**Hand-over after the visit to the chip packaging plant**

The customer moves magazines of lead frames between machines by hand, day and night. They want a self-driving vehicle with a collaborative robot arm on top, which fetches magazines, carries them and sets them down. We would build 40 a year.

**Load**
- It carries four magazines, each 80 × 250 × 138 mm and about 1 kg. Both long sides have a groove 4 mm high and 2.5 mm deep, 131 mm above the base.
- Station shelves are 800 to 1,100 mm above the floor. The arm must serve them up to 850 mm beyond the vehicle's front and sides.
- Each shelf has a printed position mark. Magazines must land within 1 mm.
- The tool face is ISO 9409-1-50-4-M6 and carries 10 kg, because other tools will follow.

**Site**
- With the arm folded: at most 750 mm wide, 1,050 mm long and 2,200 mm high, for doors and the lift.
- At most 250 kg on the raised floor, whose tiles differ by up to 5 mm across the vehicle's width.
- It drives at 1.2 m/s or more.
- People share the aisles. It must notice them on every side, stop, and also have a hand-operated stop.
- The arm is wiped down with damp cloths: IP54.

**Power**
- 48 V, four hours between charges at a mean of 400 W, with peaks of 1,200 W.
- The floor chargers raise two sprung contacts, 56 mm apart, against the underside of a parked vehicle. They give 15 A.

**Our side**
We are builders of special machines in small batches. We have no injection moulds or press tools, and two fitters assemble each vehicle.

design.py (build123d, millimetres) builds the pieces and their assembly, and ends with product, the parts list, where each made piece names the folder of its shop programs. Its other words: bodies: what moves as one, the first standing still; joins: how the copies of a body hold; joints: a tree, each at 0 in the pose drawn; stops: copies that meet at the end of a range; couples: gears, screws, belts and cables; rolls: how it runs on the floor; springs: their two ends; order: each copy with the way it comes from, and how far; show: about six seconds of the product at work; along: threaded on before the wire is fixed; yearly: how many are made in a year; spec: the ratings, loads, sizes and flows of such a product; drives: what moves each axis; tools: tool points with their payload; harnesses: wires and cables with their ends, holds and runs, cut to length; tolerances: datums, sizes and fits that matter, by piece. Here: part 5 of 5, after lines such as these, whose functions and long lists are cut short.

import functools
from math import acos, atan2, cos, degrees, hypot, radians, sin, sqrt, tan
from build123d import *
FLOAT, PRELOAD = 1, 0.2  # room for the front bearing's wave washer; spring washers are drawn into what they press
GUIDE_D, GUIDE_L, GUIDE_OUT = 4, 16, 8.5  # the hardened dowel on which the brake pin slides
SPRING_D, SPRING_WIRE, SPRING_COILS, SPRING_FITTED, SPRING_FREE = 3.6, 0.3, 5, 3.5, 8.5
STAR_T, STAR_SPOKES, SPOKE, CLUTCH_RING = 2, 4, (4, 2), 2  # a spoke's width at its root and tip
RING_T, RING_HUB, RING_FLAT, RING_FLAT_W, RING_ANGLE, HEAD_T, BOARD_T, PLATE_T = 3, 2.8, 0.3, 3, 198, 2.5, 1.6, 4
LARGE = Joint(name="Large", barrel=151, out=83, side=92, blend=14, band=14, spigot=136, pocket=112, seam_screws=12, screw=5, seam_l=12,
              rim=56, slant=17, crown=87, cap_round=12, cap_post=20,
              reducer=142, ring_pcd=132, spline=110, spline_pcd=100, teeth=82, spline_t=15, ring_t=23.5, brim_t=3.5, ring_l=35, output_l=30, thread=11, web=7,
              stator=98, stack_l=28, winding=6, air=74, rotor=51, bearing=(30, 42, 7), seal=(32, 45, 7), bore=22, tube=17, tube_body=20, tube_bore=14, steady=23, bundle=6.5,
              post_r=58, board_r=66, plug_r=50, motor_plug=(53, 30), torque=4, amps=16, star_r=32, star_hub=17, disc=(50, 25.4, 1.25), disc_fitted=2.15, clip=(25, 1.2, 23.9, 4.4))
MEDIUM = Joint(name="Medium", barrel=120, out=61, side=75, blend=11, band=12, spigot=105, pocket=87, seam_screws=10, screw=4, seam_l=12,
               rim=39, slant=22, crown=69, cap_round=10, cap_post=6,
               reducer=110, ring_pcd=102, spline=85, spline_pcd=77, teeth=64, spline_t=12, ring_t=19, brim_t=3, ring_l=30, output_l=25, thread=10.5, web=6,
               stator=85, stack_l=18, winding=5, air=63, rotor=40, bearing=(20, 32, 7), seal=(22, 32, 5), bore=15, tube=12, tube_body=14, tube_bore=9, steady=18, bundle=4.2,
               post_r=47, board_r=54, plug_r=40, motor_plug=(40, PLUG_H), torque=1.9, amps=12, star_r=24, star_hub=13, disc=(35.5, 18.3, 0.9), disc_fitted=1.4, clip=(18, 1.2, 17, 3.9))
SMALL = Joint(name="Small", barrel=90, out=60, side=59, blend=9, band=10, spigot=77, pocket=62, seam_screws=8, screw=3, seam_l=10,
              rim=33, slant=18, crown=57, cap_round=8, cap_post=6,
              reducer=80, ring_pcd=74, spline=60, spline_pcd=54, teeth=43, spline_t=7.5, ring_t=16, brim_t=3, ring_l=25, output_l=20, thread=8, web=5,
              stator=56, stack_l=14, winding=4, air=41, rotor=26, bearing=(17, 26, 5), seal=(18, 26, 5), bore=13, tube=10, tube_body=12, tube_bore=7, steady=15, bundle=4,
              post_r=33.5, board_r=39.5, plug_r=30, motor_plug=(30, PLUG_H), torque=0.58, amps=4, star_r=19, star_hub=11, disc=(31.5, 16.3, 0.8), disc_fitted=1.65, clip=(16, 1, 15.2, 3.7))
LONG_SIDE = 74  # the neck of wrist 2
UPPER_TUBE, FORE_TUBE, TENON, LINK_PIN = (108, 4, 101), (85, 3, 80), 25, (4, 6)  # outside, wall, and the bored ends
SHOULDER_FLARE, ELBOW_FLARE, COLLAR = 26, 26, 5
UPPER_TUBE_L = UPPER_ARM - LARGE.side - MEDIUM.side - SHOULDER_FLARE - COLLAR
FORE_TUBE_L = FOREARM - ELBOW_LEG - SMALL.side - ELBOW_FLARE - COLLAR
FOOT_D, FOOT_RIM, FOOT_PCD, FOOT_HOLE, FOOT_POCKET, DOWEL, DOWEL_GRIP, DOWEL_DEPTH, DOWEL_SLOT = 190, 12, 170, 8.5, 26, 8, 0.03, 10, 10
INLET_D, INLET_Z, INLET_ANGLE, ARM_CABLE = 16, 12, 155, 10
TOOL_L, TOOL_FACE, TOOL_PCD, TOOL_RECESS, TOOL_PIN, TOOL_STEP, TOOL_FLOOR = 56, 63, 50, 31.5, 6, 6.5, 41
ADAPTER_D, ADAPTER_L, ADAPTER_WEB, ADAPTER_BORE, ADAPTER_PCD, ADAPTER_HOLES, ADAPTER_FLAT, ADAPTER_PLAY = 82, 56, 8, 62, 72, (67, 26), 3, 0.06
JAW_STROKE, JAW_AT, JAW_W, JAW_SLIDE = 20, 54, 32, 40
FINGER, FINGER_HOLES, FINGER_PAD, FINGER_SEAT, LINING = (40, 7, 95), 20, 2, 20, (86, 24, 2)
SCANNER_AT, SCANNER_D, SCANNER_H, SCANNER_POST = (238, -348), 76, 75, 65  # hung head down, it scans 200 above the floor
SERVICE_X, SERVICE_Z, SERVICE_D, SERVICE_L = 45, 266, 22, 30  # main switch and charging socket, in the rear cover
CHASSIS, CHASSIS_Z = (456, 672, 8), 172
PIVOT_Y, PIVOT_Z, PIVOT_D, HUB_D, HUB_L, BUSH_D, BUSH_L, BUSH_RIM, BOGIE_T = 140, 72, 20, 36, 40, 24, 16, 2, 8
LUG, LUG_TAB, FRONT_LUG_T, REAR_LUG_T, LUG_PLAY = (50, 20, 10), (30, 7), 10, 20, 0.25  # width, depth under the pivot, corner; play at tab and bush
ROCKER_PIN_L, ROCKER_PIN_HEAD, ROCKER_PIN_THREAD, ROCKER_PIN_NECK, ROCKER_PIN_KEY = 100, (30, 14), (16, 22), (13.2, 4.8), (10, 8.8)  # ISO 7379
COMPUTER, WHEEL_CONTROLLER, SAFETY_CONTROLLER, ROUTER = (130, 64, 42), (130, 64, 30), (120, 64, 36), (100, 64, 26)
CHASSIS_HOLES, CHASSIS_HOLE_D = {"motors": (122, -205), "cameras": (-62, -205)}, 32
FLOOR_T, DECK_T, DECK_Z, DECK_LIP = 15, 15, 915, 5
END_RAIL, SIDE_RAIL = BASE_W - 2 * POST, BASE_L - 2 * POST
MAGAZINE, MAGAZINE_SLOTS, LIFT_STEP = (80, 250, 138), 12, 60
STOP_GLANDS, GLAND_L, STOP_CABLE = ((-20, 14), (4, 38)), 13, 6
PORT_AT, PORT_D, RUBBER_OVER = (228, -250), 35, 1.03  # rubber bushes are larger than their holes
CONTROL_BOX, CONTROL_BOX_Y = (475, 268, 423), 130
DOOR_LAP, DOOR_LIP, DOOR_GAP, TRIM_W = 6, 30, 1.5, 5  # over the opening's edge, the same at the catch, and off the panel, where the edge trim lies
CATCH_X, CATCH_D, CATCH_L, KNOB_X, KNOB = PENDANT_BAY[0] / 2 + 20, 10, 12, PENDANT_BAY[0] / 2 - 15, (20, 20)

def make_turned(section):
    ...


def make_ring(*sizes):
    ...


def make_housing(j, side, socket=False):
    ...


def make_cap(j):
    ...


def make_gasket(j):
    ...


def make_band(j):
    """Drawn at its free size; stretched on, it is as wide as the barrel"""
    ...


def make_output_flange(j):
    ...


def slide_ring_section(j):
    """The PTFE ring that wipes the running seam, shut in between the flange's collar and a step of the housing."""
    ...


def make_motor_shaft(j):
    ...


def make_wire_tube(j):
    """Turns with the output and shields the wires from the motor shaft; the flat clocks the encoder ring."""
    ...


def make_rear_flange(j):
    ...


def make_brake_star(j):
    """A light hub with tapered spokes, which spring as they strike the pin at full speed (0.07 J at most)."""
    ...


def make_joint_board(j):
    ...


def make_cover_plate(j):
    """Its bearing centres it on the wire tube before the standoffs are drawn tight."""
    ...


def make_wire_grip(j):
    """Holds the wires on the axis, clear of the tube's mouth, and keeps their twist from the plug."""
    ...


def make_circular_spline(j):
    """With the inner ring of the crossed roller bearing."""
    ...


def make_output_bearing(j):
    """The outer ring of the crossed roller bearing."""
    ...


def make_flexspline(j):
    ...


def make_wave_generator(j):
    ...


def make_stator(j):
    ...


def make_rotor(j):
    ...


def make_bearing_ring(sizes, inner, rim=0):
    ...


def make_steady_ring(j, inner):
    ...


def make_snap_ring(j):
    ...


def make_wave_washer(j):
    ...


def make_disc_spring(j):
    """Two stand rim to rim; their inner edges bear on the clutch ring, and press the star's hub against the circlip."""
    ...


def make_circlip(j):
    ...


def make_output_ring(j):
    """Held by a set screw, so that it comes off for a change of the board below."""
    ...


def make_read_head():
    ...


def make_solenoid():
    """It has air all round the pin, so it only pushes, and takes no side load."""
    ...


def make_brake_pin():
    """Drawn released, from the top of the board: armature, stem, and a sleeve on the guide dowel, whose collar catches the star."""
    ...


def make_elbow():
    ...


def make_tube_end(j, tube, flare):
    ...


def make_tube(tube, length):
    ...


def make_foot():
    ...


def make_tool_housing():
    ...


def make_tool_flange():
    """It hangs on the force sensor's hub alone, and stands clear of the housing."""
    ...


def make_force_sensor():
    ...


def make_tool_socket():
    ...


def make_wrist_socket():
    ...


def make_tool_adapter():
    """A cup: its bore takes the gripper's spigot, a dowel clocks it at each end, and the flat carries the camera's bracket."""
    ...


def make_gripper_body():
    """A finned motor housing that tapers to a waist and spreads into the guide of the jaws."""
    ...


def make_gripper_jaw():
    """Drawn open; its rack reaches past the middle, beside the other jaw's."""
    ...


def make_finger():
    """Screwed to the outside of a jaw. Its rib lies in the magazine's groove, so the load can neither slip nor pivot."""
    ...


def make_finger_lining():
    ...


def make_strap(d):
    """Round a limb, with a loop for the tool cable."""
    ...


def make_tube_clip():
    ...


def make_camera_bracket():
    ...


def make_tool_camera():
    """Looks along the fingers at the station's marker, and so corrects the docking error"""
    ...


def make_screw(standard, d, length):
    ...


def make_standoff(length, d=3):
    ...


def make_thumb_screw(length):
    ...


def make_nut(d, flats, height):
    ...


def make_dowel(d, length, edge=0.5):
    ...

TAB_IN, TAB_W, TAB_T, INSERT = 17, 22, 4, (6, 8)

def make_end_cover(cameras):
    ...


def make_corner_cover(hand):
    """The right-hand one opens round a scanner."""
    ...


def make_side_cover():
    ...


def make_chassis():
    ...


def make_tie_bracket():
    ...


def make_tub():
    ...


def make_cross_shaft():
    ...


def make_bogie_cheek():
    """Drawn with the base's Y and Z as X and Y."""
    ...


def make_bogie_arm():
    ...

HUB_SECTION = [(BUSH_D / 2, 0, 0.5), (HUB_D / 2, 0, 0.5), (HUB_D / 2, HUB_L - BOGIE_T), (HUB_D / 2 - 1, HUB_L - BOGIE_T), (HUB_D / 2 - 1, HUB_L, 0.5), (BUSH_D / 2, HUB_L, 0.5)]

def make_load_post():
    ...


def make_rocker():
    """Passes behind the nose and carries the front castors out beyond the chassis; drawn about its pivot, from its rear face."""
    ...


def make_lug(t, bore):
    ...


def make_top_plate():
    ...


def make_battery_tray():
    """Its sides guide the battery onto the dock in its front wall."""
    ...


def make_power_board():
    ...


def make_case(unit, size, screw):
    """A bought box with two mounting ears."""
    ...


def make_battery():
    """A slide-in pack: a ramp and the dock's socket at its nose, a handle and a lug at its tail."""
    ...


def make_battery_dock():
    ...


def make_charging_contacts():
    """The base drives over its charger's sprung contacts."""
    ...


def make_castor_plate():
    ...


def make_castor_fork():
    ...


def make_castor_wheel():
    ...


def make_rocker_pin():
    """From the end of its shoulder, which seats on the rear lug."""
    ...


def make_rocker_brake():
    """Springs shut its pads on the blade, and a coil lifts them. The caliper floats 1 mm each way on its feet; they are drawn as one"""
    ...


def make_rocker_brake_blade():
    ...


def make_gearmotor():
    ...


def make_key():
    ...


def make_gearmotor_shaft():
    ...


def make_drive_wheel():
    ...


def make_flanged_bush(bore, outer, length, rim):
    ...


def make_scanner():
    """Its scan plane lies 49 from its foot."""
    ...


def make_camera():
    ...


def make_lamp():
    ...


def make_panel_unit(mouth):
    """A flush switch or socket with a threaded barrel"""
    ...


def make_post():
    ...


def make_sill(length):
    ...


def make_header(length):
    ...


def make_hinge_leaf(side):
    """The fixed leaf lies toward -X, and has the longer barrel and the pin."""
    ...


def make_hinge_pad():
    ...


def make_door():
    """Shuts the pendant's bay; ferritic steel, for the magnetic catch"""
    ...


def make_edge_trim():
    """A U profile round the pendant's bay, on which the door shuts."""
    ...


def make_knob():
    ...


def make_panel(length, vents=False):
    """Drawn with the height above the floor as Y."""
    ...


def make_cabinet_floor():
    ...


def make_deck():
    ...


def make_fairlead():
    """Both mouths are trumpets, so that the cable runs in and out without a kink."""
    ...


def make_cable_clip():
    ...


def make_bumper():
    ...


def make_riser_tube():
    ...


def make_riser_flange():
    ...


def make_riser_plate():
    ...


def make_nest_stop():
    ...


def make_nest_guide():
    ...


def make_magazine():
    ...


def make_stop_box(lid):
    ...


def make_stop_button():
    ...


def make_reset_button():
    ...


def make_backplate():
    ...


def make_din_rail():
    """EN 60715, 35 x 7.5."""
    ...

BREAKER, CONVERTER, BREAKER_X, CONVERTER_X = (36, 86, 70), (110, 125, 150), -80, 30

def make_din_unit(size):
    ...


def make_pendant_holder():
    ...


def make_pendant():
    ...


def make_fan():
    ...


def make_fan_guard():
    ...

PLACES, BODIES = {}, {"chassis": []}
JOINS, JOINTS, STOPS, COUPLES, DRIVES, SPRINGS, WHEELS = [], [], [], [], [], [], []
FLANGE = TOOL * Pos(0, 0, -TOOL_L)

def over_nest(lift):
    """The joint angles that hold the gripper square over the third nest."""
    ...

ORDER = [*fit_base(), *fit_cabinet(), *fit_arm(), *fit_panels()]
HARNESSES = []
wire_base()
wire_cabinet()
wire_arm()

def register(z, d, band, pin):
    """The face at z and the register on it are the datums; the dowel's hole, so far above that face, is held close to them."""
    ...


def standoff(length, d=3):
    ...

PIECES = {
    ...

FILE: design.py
    "Screw M8x16": {"bought": "ISO4762 M8x16"},
    "Screw M8x25": {"bought": "ISO4762 M8x25"},
    "Screw M8x30": {"bought": "ISO4762 M8x30"},
    "Screw M10x25": {"bought": "ISO4762 M10x25"},
    "Screw M10x40": {"bought": "ISO4762 M10x40"},
    "Standoff 6": standoff(6),
    "Standoff 10": standoff(10),
    "Standoff 12": standoff(12),
    "Standoff 20": standoff(20),
    "Scanner post": standoff(SCANNER_POST, 5),
    "Sunk screw M3x10": {"bought": "ISO10642 M3x10"},
    "Sunk screw M4x12": {"bought": "ISO10642 M4x12"},
    "Sunk screw M4x16": {"bought": "ISO10642 M4x16"},
    "Sunk screw M5x12": {"bought": "ISO10642 M5x12"},
    "Sunk screw M5x16": {"bought": "ISO10642 M5x16"},
    "Sunk screw M6x25": {"bought": "ISO10642 M6x25"},
    "Sunk screw M6x30": {"bought": "ISO10642 M6x30"},
}
for piece_name, piece_entry in PIECES.items():
    if "bought" not in piece_entry:
        piece_entry["folder"] = piece_name.lower().replace(" ", "_")


def copies(name, piece):
    return [place * piece for place in PLACES[name]]


if __name__ == "__main__":
    assembly = Compound(children=[
        *copies("Large housing", make_housing(LARGE, LARGE.side)),  # Large housing
        *copies("Large cap", make_cap(LARGE)),  # Large cap
        *copies("Large gasket", make_gasket(LARGE)),  # Large gasket
        *copies("Large band", make_band(LARGE)),  # Large band
        *copies("Large output flange", make_output_flange(LARGE)),  # Large output flange
        *copies("Large slide ring", make_turned(slide_ring_section(LARGE))),  # Large slide ring
        *copies("Large motor shaft", make_motor_shaft(LARGE)),  # Large motor shaft
        *copies("Large wire tube", make_wire_tube(LARGE)),  # Large wire tube
        *copies("Large rear flange", make_rear_flange(LARGE)),  # Large rear flange
        *copies("Large brake star", make_brake_star(LARGE)),  # Large brake star
        *copies("Large board", make_joint_board(LARGE)),  # Large board
        *copies("Large cover plate", make_cover_plate(LARGE)),  # Large cover plate
        *copies("Large wire grip", make_wire_grip(LARGE)),  # Large wire grip
        *copies("Large circular spline", make_circular_spline(LARGE)),  # Large circular spline
        *copies("Large output bearing", make_output_bearing(LARGE)),  # Large output bearing
        *copies("Large flexspline", make_flexspline(LARGE)),  # Large flexspline
        *copies("Large wave generator", make_wave_generator(LARGE)),  # Large wave generator
        *copies("Large stator", make_stator(LARGE)),  # Large stator
        *copies("Large rotor", make_rotor(LARGE)),  # Large rotor
        *copies("Large bearing outer", make_bearing_ring(LARGE.bearing, False)),  # Large bearing outer
        *copies("Large bearing inner", make_bearing_ring(LARGE.bearing, True)),  # Large bearing inner
        *copies("Large tube bearing outer", make_steady_ring(LARGE, False)),  # Large tube bearing outer
        *copies("Large tube bearing inner", make_steady_ring(LARGE, True)),  # Large tube bearing inner
        *copies("Large snap ring", make_snap_ring(LARGE)),  # Large snap ring
        *copies("Large clutch ring", make_ring(LARGE.clip[0], LARGE.bearing[0] + 4, 0, CLUTCH_RING)),  # Large clutch ring
        *copies("Large seal", make_ring(LARGE.seal[0], LARGE.seal[1] + 0.2, LARGE.seat + 1, LARGE.partition, 0.5)),  # Large seal
        *copies("Large wave washer", make_wave_washer(LARGE)),  # Large wave washer
        *copies("Large disc spring", make_disc_spring(LARGE)),  # Large disc spring
        *copies("Large circlip", make_circlip(LARGE)),  # Large circlip
        *copies("Large motor encoder ring", make_ring(LARGE.clip[0], 2 * LARGE.ring_r, LARGE.motor_ring, LARGE.motor_ring + RING_T, 0.2)),  # Large motor encoder ring
        *copies("Large output encoder ring", make_output_ring(LARGE)),  # Large output encoder ring
        *copies("Medium housing", make_housing(MEDIUM, MEDIUM.side)),  # Medium housing
        *copies("Medium cap", make_cap(MEDIUM)),  # Medium cap
        *copies("Medium gasket", make_gasket(MEDIUM)),  # Medium gasket
        *copies("Medium band", make_band(MEDIUM)),  # Medium band
        *copies("Medium output flange", make_output_flange(MEDIUM)),  # Medium output flange
        *copies("Medium slide ring", make_turned(slide_ring_section(MEDIUM))),  # Medium slide ring
        *copies("Medium motor shaft", make_motor_shaft(MEDIUM)),  # Medium motor shaft
        *copies("Medium wire tube", make_wire_tube(MEDIUM)),  # Medium wire tube
        *copies("Medium rear flange", make_rear_flange(MEDIUM)),  # Medium rear flange
        *copies("Medium brake star", make_brake_star(MEDIUM)),  # Medium brake star
        *copies("Medium board", make_joint_board(MEDIUM)),  # Medium board
        *copies("Medium cover plate", make_cover_plate(MEDIUM)),  # Medium cover plate
        *copies("Medium wire grip", make_wire_grip(MEDIUM)),  # Medium wire grip
        *copies("Medium circular spline", make_circular_spline(MEDIUM)),  # Medium circular spline
        *copies("Medium output bearing", make_output_bearing(MEDIUM)),  # Medium output bearing
        *copies("Medium flexspline", make_flexspline(MEDIUM)),  # Medium flexspline
        *copies("Medium wave generator", make_wave_generator(MEDIUM)),  # Medium wave generator
        *copies("Medium stator", make_stator(MEDIUM)),  # Medium stator
        *copies("Medium rotor", make_rotor(MEDIUM)),  # Medium rotor
        *copies("Medium bearing outer", make_bearing_ring(MEDIUM.bearing, False)),  # Medium bearing outer
        *copies("Medium bearing inner", make_bearing_ring(MEDIUM.bearing, True)),  # Medium bearing inner
        *copies("Medium tube bearing outer", make_steady_ring(MEDIUM, False)),  # Medium tube bearing outer
        *copies("Medium tube bearing inner", make_steady_ring(MEDIUM, True)),  # Medium tube bearing inner
        *copies("Medium snap ring", make_snap_ring(MEDIUM)),  # Medium snap ring
        *copies("Medium clutch ring", make_ring(MEDIUM.clip[0], MEDIUM.bearing[0] + 4, 0, CLUTCH_RING)),  # Medium clutch ring
        *copies("Medium seal", make_ring(MEDIUM.seal[0], MEDIUM.seal[1] + 0.2, MEDIUM.seat + 1, MEDIUM.partition, 0.5)),  # Medium seal
        *copies("Medium wave washer", make_wave_washer(MEDIUM)),  # Medium wave washer
        *copies("Medium disc spring", make_disc_spring(MEDIUM)),  # Medium disc spring
        *copies("Medium circlip", make_circlip(MEDIUM)),  # Medium circlip
        *copies("Medium motor encoder ring", make_ring(MEDIUM.clip[0], 2 * MEDIUM.ring_r, MEDIUM.motor_ring, MEDIUM.motor_ring + RING_T, 0.2)),  # Medium motor encoder ring
        *copies("Medium output encoder ring", make_output_ring(MEDIUM)),  # Medium output encoder ring
        *copies("Small housing", make_housing(SMALL, SMALL.side)),  # Small housing
        *copies("Small cap", make_cap(SMALL)),  # Small cap
        *copies("Small gasket", make_gasket(SMALL)),  # Small gasket
        *copies("Small band", make_band(SMALL)),  # Small band
        *copies("Small output flange", make_output_flange(SMALL)),  # Small output flange
        *copies("Small slide ring", make_turned(slide_ring_section(SMALL))),  # Small slide ring
        *copies("Small motor shaft", make_motor_shaft(SMALL)),  # Small motor shaft
        *copies("Small wire tube", make_wire_tube(SMALL)),  # Small wire tube
        *copies("Small rear flange", make_rear_flange(SMALL)),  # Small rear flange
        *copies("Small brake star", make_brake_star(SMALL)),  # Small brake star
        *copies("Small board", make_joint_board(SMALL)),  # Small board
        *copies("Small cover plate", make_cover_plate(SMALL)),  # Small cover plate
        *copies("Small wire grip", make_wire_grip(SMALL)),  # Small wire grip
        *copies("Small circular spline", make_circular_spline(SMALL)),  # Small circular spline
        *copies("Small output bearing", make_output_bearing(SMALL)),  # Small output bearing
        *copies("Small flexspline", make_flexspline(SMALL)),  # Small flexspline
        *copies("Small wave generator", make_wave_generator(SMALL)),  # Small wave generator
        *copies("Small stator", make_stator(SMALL)),  # Small stator
        *copies("Small rotor", make_rotor(SMALL)),  # Small rotor
        *copies("Small bearing outer", make_bearing_ring(SMALL.bearing, False)),  # Small bearing outer
        *copies("Small bearing inner", make_bearing_ring(SMALL.bearing, True)),  # Small bearing inner
        *copies("Small tube bearing outer", make_steady_ring(SMALL, False)),  # Small tube bearing outer
        *copies("Small tube bearing inner", make_steady_ring(SMALL, True)),  # Small tube bearing inner
        *copies("Small snap ring", make_snap_ring(SMALL)),  # Small snap ring
        *copies("Small clutch ring", make_ring(SMALL.clip[0], SMALL.bearing[0] + 4, 0, CLUTCH_RING)),  # Small clutch ring
        *copies("Small seal", make_ring(SMALL.seal[0], SMALL.seal[1] + 0.2, SMALL.seat + 1, SMALL.partition, 0.5)),  # Small seal
        *copies("Small wave washer", make_wave_washer(SMALL)),  # Small wave washer
        *copies("Small disc spring", make_disc_spring(SMALL)),  # Small disc spring
        *copies("Small circlip", make_circlip(SMALL)),  # Small circlip
        *copies("Small motor encoder ring", make_ring(SMALL.clip[0], 2 * SMALL.ring_r, SMALL.motor_ring, SMALL.motor_ring + RING_T, 0.2)),  # Small motor encoder ring
        *copies("Small output encoder ring", make_output_ring(SMALL)),  # Small output encoder ring
        *copies("Long small housing", make_housing(SMALL, LONG_SIDE, socket=True)),  # Long small housing
        *copies("Brake spring", make_ring(SPRING_D - 2 * SPRING_WIRE, SPRING_D, 0, SPRING_FITTED)),  # Brake spring
        *copies("Brake solenoid", make_solenoid()),  # Brake solenoid
        *copies("Brake pin", make_brake_pin()),  # Brake pin
        *copies("Brake guide", make_dowel(GUIDE_D, GUIDE_L, 0.2)),  # Brake guide
        *copies("Read head", make_read_head()),  # Read head
        *copies("Foot", make_foot()),  # Foot
        *copies("Shoulder cone", make_tube_end(LARGE, UPPER_TUBE, SHOULDER_FLARE)),  # Shoulder cone
        *copies("Upper tube", make_tube(UPPER_TUBE, UPPER_TUBE_L)),  # Upper tube
        *copies("Upper collar", make_tube_end(MEDIUM, UPPER_TUBE, COLLAR)),  # Upper collar
        *copies("Elbow", make_elbow()),  # Elbow
        *copies("Elbow cone", make_tube_end(MEDIUM, FORE_TUBE, ELBOW_FLARE)),  # Elbow cone
        *copies("Forearm tube", make_tube(FORE_TUBE, FORE_TUBE_L)),  # Forearm tube
        *copies("Forearm collar", make_tube_end(SMALL, FORE_TUBE, COLLAR)),  # Forearm collar
        *copies("Tool housing", make_tool_housing()),  # Tool housing
        *copies("Tool flange", make_tool_flange()),  # Tool flange
        *copies("Force sensor", make_force_sensor()),  # Force sensor
        *copies("Tool socket", make_tool_socket()),  # Tool socket
        *copies("Camera socket", make_tool_socket()),  # Camera socket
        *copies("Wrist socket", make_wrist_socket()),  # Wrist socket
        *copies("Tool adapter", make_tool_adapter()),  # Tool adapter
        *copies("Gripper body", make_gripper_body()),  # Gripper body
        *copies("Gripper jaw", make_gripper_jaw()),  # Gripper jaw
        *copies("Finger", make_finger()),  # Finger
        *copies("Finger lining", make_finger_lining()),  # Finger lining
        *copies("Tube clip", make_tube_clip()),  # Tube clip
        *copies("Elbow strap", make_strap(MEDIUM.neck)),  # Elbow strap
        *copies("Wrist strap", make_strap(SMALL.neck)),  # Wrist strap
        *copies("Camera bracket", make_camera_bracket()),  # Camera bracket
        *copies("Tool camera", make_tool_camera()),  # Tool camera
        *copies("Chassis", make_chassis()),  # Chassis
        *copies("Tub", make_tub()),  # Tub
        *copies("Cross shaft", make_cross_shaft()),  # Cross shaft
        *copies("Bogie cheek", make_bogie_cheek()),  # Bogie cheek
        *copies("Bogie arm", make_bogie_arm()),  # Bogie arm
        *copies("Bogie hub", make_turned(HUB_SECTION)),  # Bogie hub
        *copies("Pivot bush", make_flanged_bush(PIVOT_D + 0.02, BUSH_D + 0.05, BUSH_L, BUSH_RIM)),  # Pivot bush
        *copies("End washer", make_ring(8.4, 28, 0, 3)),  # End washer
        *copies("Gearmotor", make_gearmotor()),  # Gearmotor
        *copies("Gearmotor shaft", make_gearmotor_shaft()),  # Gearmotor shaft
        *copies("Key", make_key()),  # Key
        *copies("Drive wheel", make_drive_wheel()),  # Drive wheel
        *copies("Castor plate", make_castor_plate()),  # Castor plate
        *copies("Castor fork", make_castor_fork()),  # Castor fork
        *copies("Castor wheel", make_castor_wheel()),  # Castor wheel
        *copies("Rocker", make_rocker()),  # Rocker
        *copies("Front lug", make_lug(FRONT_LUG_T, PIVOT_D)),  # Front lug
        *copies("Rear lug", make_lug(REAR_LUG_T, ROCKER_PIN_THREAD[0])),  # Rear lug
        *copies("Rocker pin", make_rocker_pin()),  # Rocker pin
        *copies("Rocker brake", make_rocker_brake()),  # Rocker brake
        *copies("Rocker brake blade", make_rocker_brake_blade()),  # Rocker brake blade
        *copies("Load post", make_load_post()),  # Load post
        *copies("Top plate", make_top_plate()),  # Top plate
        *copies("Tie bracket", make_tie_bracket()),  # Tie bracket
        *copies("Battery tray", make_battery_tray()),  # Battery tray
        *copies("Battery", make_battery()),  # Battery
        *copies("Battery dock", make_battery_dock()),  # Battery dock
        *copies("Charging contacts", make_charging_contacts()),  # Charging contacts
        *copies("Power board", make_power_board()),  # Power board
        *copies("Computer", make_case("Computer", COMPUTER, 4)),  # Computer
        *copies("Wheel controller", make_case("Wheel controller", WHEEL_CONTROLLER, 4)),  # Wheel controller
        *copies("Safety controller", make_case("Safety controller", SAFETY_CONTROLLER, 4)),  # Safety controller
        *copies("Router", make_case("Router", ROUTER, 4)),  # Router
        *copies("Scanner", make_scanner()),  # Scanner
        *copies("Depth camera", make_camera()),  # Depth camera
        *copies("Lamp", make_lamp()),  # Lamp
        *copies("Main switch", make_panel_unit(0.5)),  # Main switch
        *copies("Charging socket", make_panel_unit(10)),  # Charging socket
        *copies("Panel nut", make_nut(SERVICE_D, 26, 3)),  # Panel nut
        *copies("Chassis grommet", make_flanged_bush(CHASSIS_HOLE_D - 4, RUBBER_OVER * CHASSIS_HOLE_D, CHASSIS[2] + 2, 2)),  # Chassis grommet
        *copies("Front cover", make_end_cover(cameras=True)),  # Front cover
        *copies("Rear cover", make_end_cover(cameras=False)),  # Rear cover
        *copies("Corner cover", make_corner_cover(-1)),  # Corner cover
        *copies("Scanner cover", make_corner_cover(1)),  # Scanner cover
        *copies("Side cover", make_side_cover()),  # Side cover
        *copies("Cabinet floor", make_cabinet_floor()),  # Cabinet floor
        *copies("Post", make_post()),  # Post
        *copies("End sill", make_sill(END_RAIL)),  # End sill
        *copies("Side sill", make_sill(SIDE_RAIL)),  # Side sill
        *copies("End header", make_header(END_RAIL)),  # End header
        *copies("Side header", make_header(SIDE_RAIL)),  # Side header
        *copies("Front panel", make_panel(END_RAIL)),  # Front panel
        *copies("Rear panel", make_panel(END_RAIL, vents=True)),  # Rear panel
        *copies("Side panel", make_panel(SIDE_RAIL)),  # Side panel
        *copies("Door", make_door()),  # Door
        *copies("Hinge pad", make_hinge_pad()),  # Hinge pad
        *copies("Hinge fixed leaf", make_hinge_leaf(-1)),  # Hinge fixed leaf
        *copies("Hinge moving leaf", make_hinge_leaf(1)),  # Hinge moving leaf
        *copies("Edge trim", make_edge_trim()),  # Edge trim
        *copies("Magnetic catch", make_flanged_bush(0, CATCH_D, CATCH_L, DOOR_GAP)),  # Magnetic catch
        *copies("Knob", make_knob()),  # Knob
        *copies("Deck", make_deck()),  # Deck
        *copies("Bumper", make_bumper()),  # Bumper
        *copies("Riser plate", make_riser_plate()),  # Riser plate
        *copies("Riser tube", make_riser_tube()),  # Riser tube
        *copies("Riser flange", make_riser_flange()),  # Riser flange
        *copies("Nest stop", make_nest_stop()),  # Nest stop
        *copies("Nest guide", make_nest_guide()),  # Nest guide
        *copies("Magazine", make_magazine()),  # Magazine
        *copies("Stop box base", make_stop_box(lid=False)),  # Stop box base
        *copies("Stop box lid", make_stop_box(lid=True)),  # Stop box lid
        *copies("Stop button", make_stop_button()),  # Stop button
        *copies("Reset button", make_reset_button()),  # Reset button
        *copies("Cable bush 10", make_flanged_bush(ARM_CABLE, RUBBER_OVER * INLET_D, DECK_T, 3)),  # Cable bush 10
        *copies("Fairlead", make_fairlead()),  # Fairlead
        *copies("Cable clip", make_cable_clip()),  # Cable clip
        *copies("Cable bush 6", make_flanged_bush(STOP_CABLE, RUBBER_OVER * INLET_D, DECK_T, 3)),  # Cable bush 6
        *copies("Port plug", make_flanged_bush(0, RUBBER_OVER * PORT_D, 6, 2)),  # Port plug
        *copies("Backplate", make_backplate()),  # Backplate
        *copies("DIN rail", make_din_rail()),  # DIN rail
        *copies("Breaker", make_din_unit(BREAKER)),  # Breaker
        *copies("Converter", make_din_unit(CONVERTER)),  # Converter
        *copies("Control box", make_case("Control box", CONTROL_BOX, 6)),  # Control box
        *copies("Pendant holder", make_pendant_holder()),  # Pendant holder
        *copies("Pendant", make_pendant()),  # Pendant
        *copies("Fan", make_fan()),  # Fan
        *copies("Fan guard", make_fan_guard()),  # Fan guard
        *copies("Insert M5", make_ring(5, INSERT[0], -INSERT[1], 0)),  # Insert M5
        *copies("Lock nut M4", make_nut(4, 7, 5)),  # Lock nut M4
        *copies("Nut M10", make_nut(10, 16, 8.4)),  # Nut M10
        *copies("Washer M8", make_ring(8.4, 16, 0, 1.6)),  # Washer M8
        *copies("Sealing washer", make_ring(3.2, 7, 0, 0.5)),  # Sealing washer
        *copies("Set screw", make_screw("ISO4026", 2, 4)),  # Set screw
        *copies("Dowel 8", make_dowel(DOWEL, 20)),  # Dowel 8
        *copies("Dowel 6", make_dowel(TOOL_PIN, 12)),  # Dowel 6
        *copies("Dowel 4", make_dowel(*LINK_PIN)),  # Dowel 4
        *copies("Thumb screw", make_thumb_screw(16)),  # Thumb screw
        *copies("Panel screw", make_screw("ISO7380", 6, 10)),  # Panel screw
        *copies("Castor screw, thread lock", make_screw("ISO4762", 8, 20)),  # Castor screw, thread lock
        *copies("Blade screw, thread lock", make_screw("ISO4762", 6, 16)),  # Blade screw, thread lock
        *copies("Tapping screw", make_screw("TAPPING", 2.9, 9.5)),  # Tapping screw
        *copies("Button screw M4x8", make_screw("ISO7380", 4, 8)),  # Button screw M4x8
        *copies("Button screw M4x10", make_screw("ISO7380", 4, 10)),  # Button screw M4x10
        *copies("Button screw M5x10", make_screw("ISO7380", 5, 10)),  # Button screw M5x10
        *copies("Button screw M5x16", make_screw("ISO7380", 5, 16)),  # Button screw M5x16
        *copies("Screw M3x6", make_screw("ISO4762", 3, 6)),  # Screw M3x6
        *copies("Screw M3x8", make_screw("ISO4762", 3, 8)),  # Screw M3x8
        *copies("Screw M3x10", make_screw("ISO4762", 3, 10)),  # Screw M3x10
        *copies("Screw M3x20", make_screw("ISO4762", 3, 20)),  # Screw M3x20
        *copies("Screw M3x25", make_screw("ISO4762", 3, 25)),  # Screw M3x25
        *copies("Screw M4x12", make_screw("ISO4762", 4, 12)),  # Screw M4x12
        *copies("Screw M4x25", make_screw("ISO4762", 4, 25)),  # Screw M4x25
        *copies("Screw M4x30", make_screw("ISO4762", 4, 30)),  # Screw M4x30
        *copies("Screw M5x16", make_screw("ISO4762", 5, 16)),  # Screw M5x16
        *copies("Screw M5x20", make_screw("ISO4762", 5, 20)),  # Screw M5x20
        *copies("Screw M5x30", make_screw("ISO4762", 5, 30)),  # Screw M5x30
        *copies("Screw M5x35", make_screw("ISO4762", 5, 35)),  # Screw M5x35
        *copies("Screw M6x16", make_screw("ISO4762", 6, 16)),  # Screw M6x16
        *copies("Screw M6x20", make_screw("ISO4762", 6, 20)),  # Screw M6x20
        *copies("Screw M8x16", make_screw("ISO4762", 8, 16)),  # Screw M8x16
        *copies("Screw M8x25", make_screw("ISO4762", 8, 25)),  # Screw M8x25
        *copies("Screw M8x30", make_screw("ISO4762", 8, 30)),  # Screw M8x30
        *copies("Screw M10x25", make_screw("ISO4762", 10, 25)),  # Screw M10x25
        *copies("Screw M10x40", make_screw("ISO4762", 10, 40)),  # Screw M10x40
        *copies("Standoff 6", make_standoff(6)),  # Standoff 6
        *copies("Standoff 10", make_standoff(10)),  # Standoff 10
        *copies("Standoff 12", make_standoff(12)),  # Standoff 12
        *copies("Standoff 20", make_standoff(20)),  # Standoff 20
        *copies("Scanner post", make_standoff(SCANNER_POST, 5)),  # Scanner post
        *copies("Sunk screw M3x10", make_screw("ISO10642", 3, 10)),  # Sunk screw M3x10
        *copies("Sunk screw M4x12", make_screw("ISO10642", 4, 12)),  # Sunk screw M4x12
        *copies("Sunk screw M4x16", make_screw("ISO10642", 4, 16)),  # Sunk screw M4x16
        *copies("Sunk screw M5x12", make_screw("ISO10642", 5, 12)),  # Sunk screw M5x12
        *copies("Sunk screw M5x16", make_screw("ISO10642", 5, 16)),  # Sunk screw M5x16
        *copies("Sunk screw M6x25", make_screw("ISO10642", 6, 25)),  # Sunk screw M6x25
        *copies("Sunk screw M6x30", make_screw("ISO10642", 6, 30)),  # Sunk screw M6x30
    ])

product = {
    "name": "Mobile manipulator",
    "yearly": 40,
    "pieces": PIECES,
    "bodies": BODIES,
    "joins": JOINS,
    "joints": JOINTS,
    "stops": STOPS,
    "couples": COUPLES,
    "springs": SPRINGS,
    "drives": DRIVES,
    # Stretched out with the payload, its centre of mass stays 105 inside the front castors and 55 inside the wheels at the side, so neither
    # the shoulder's peak torque nor its brake lifts a wheel. The safety board holds the tool to 1.5 m/s and, out there, the base joint to 60 deg/s2,
    # which the braked wheels react; the base drives only with the arm stowed
    "tools": [{"on": "Tool flange-1", "at": FLANGE.position, "payload_kg": 10}],
    "rolls": {"along": [0, -1, 0], "wheels": WHEELS},
    "tolerances": {"Tool flange": register(-TOOL_L, TOOL_FACE, "h7", 4), "Tool adapter": register(0, TOOL_FACE + ADAPTER_PLAY, "H7", -4)},
    "harnesses": HARNESSES,
    "order": ORDER,
    "show": [{"move": {"roll": 400}, "seconds": 1.2},
             {"move": over_nest(2 * LIFT_STEP), "seconds": 0.8},
             {"move": over_nest(0), "seconds": 0.5},
             {"move": {"jaw 1": JAW_AT - FINGER_PAD - LINING[2] - MAGAZINE[0] / 2 + PRELOAD}, "seconds": 0.3},
             *[{"move": {**over_nest(k * LIFT_STEP), "magazine": k * LIFT_STEP}, "seconds": 0.3, "steady": True} for k in (1, 2, 1, 0)],
             {"move": {"jaw 1": 0}, "seconds": 0.3},
             {"move": over_nest(2 * LIFT_STEP), "seconds": 0.4},
             {"move": {"base": -100, "shoulder": -40, "elbow": 55, "wrist 1": 15, "wrist 2": 30, "wrist 3": 0}, "seconds": 1.3},
             {"move": {"base": 0, "shoulder": 0, "elbow": 0, "wrist 1": 0, "wrist 2": 0}, "seconds": 1.3}],
    "spec": {"grams": 180000, "volts": 48, "watts": 1200, "run_hours": 4, "mates": [["Tool flange-1", "PCD 50"], ["Foot-1", "PCD 170"]]},
}
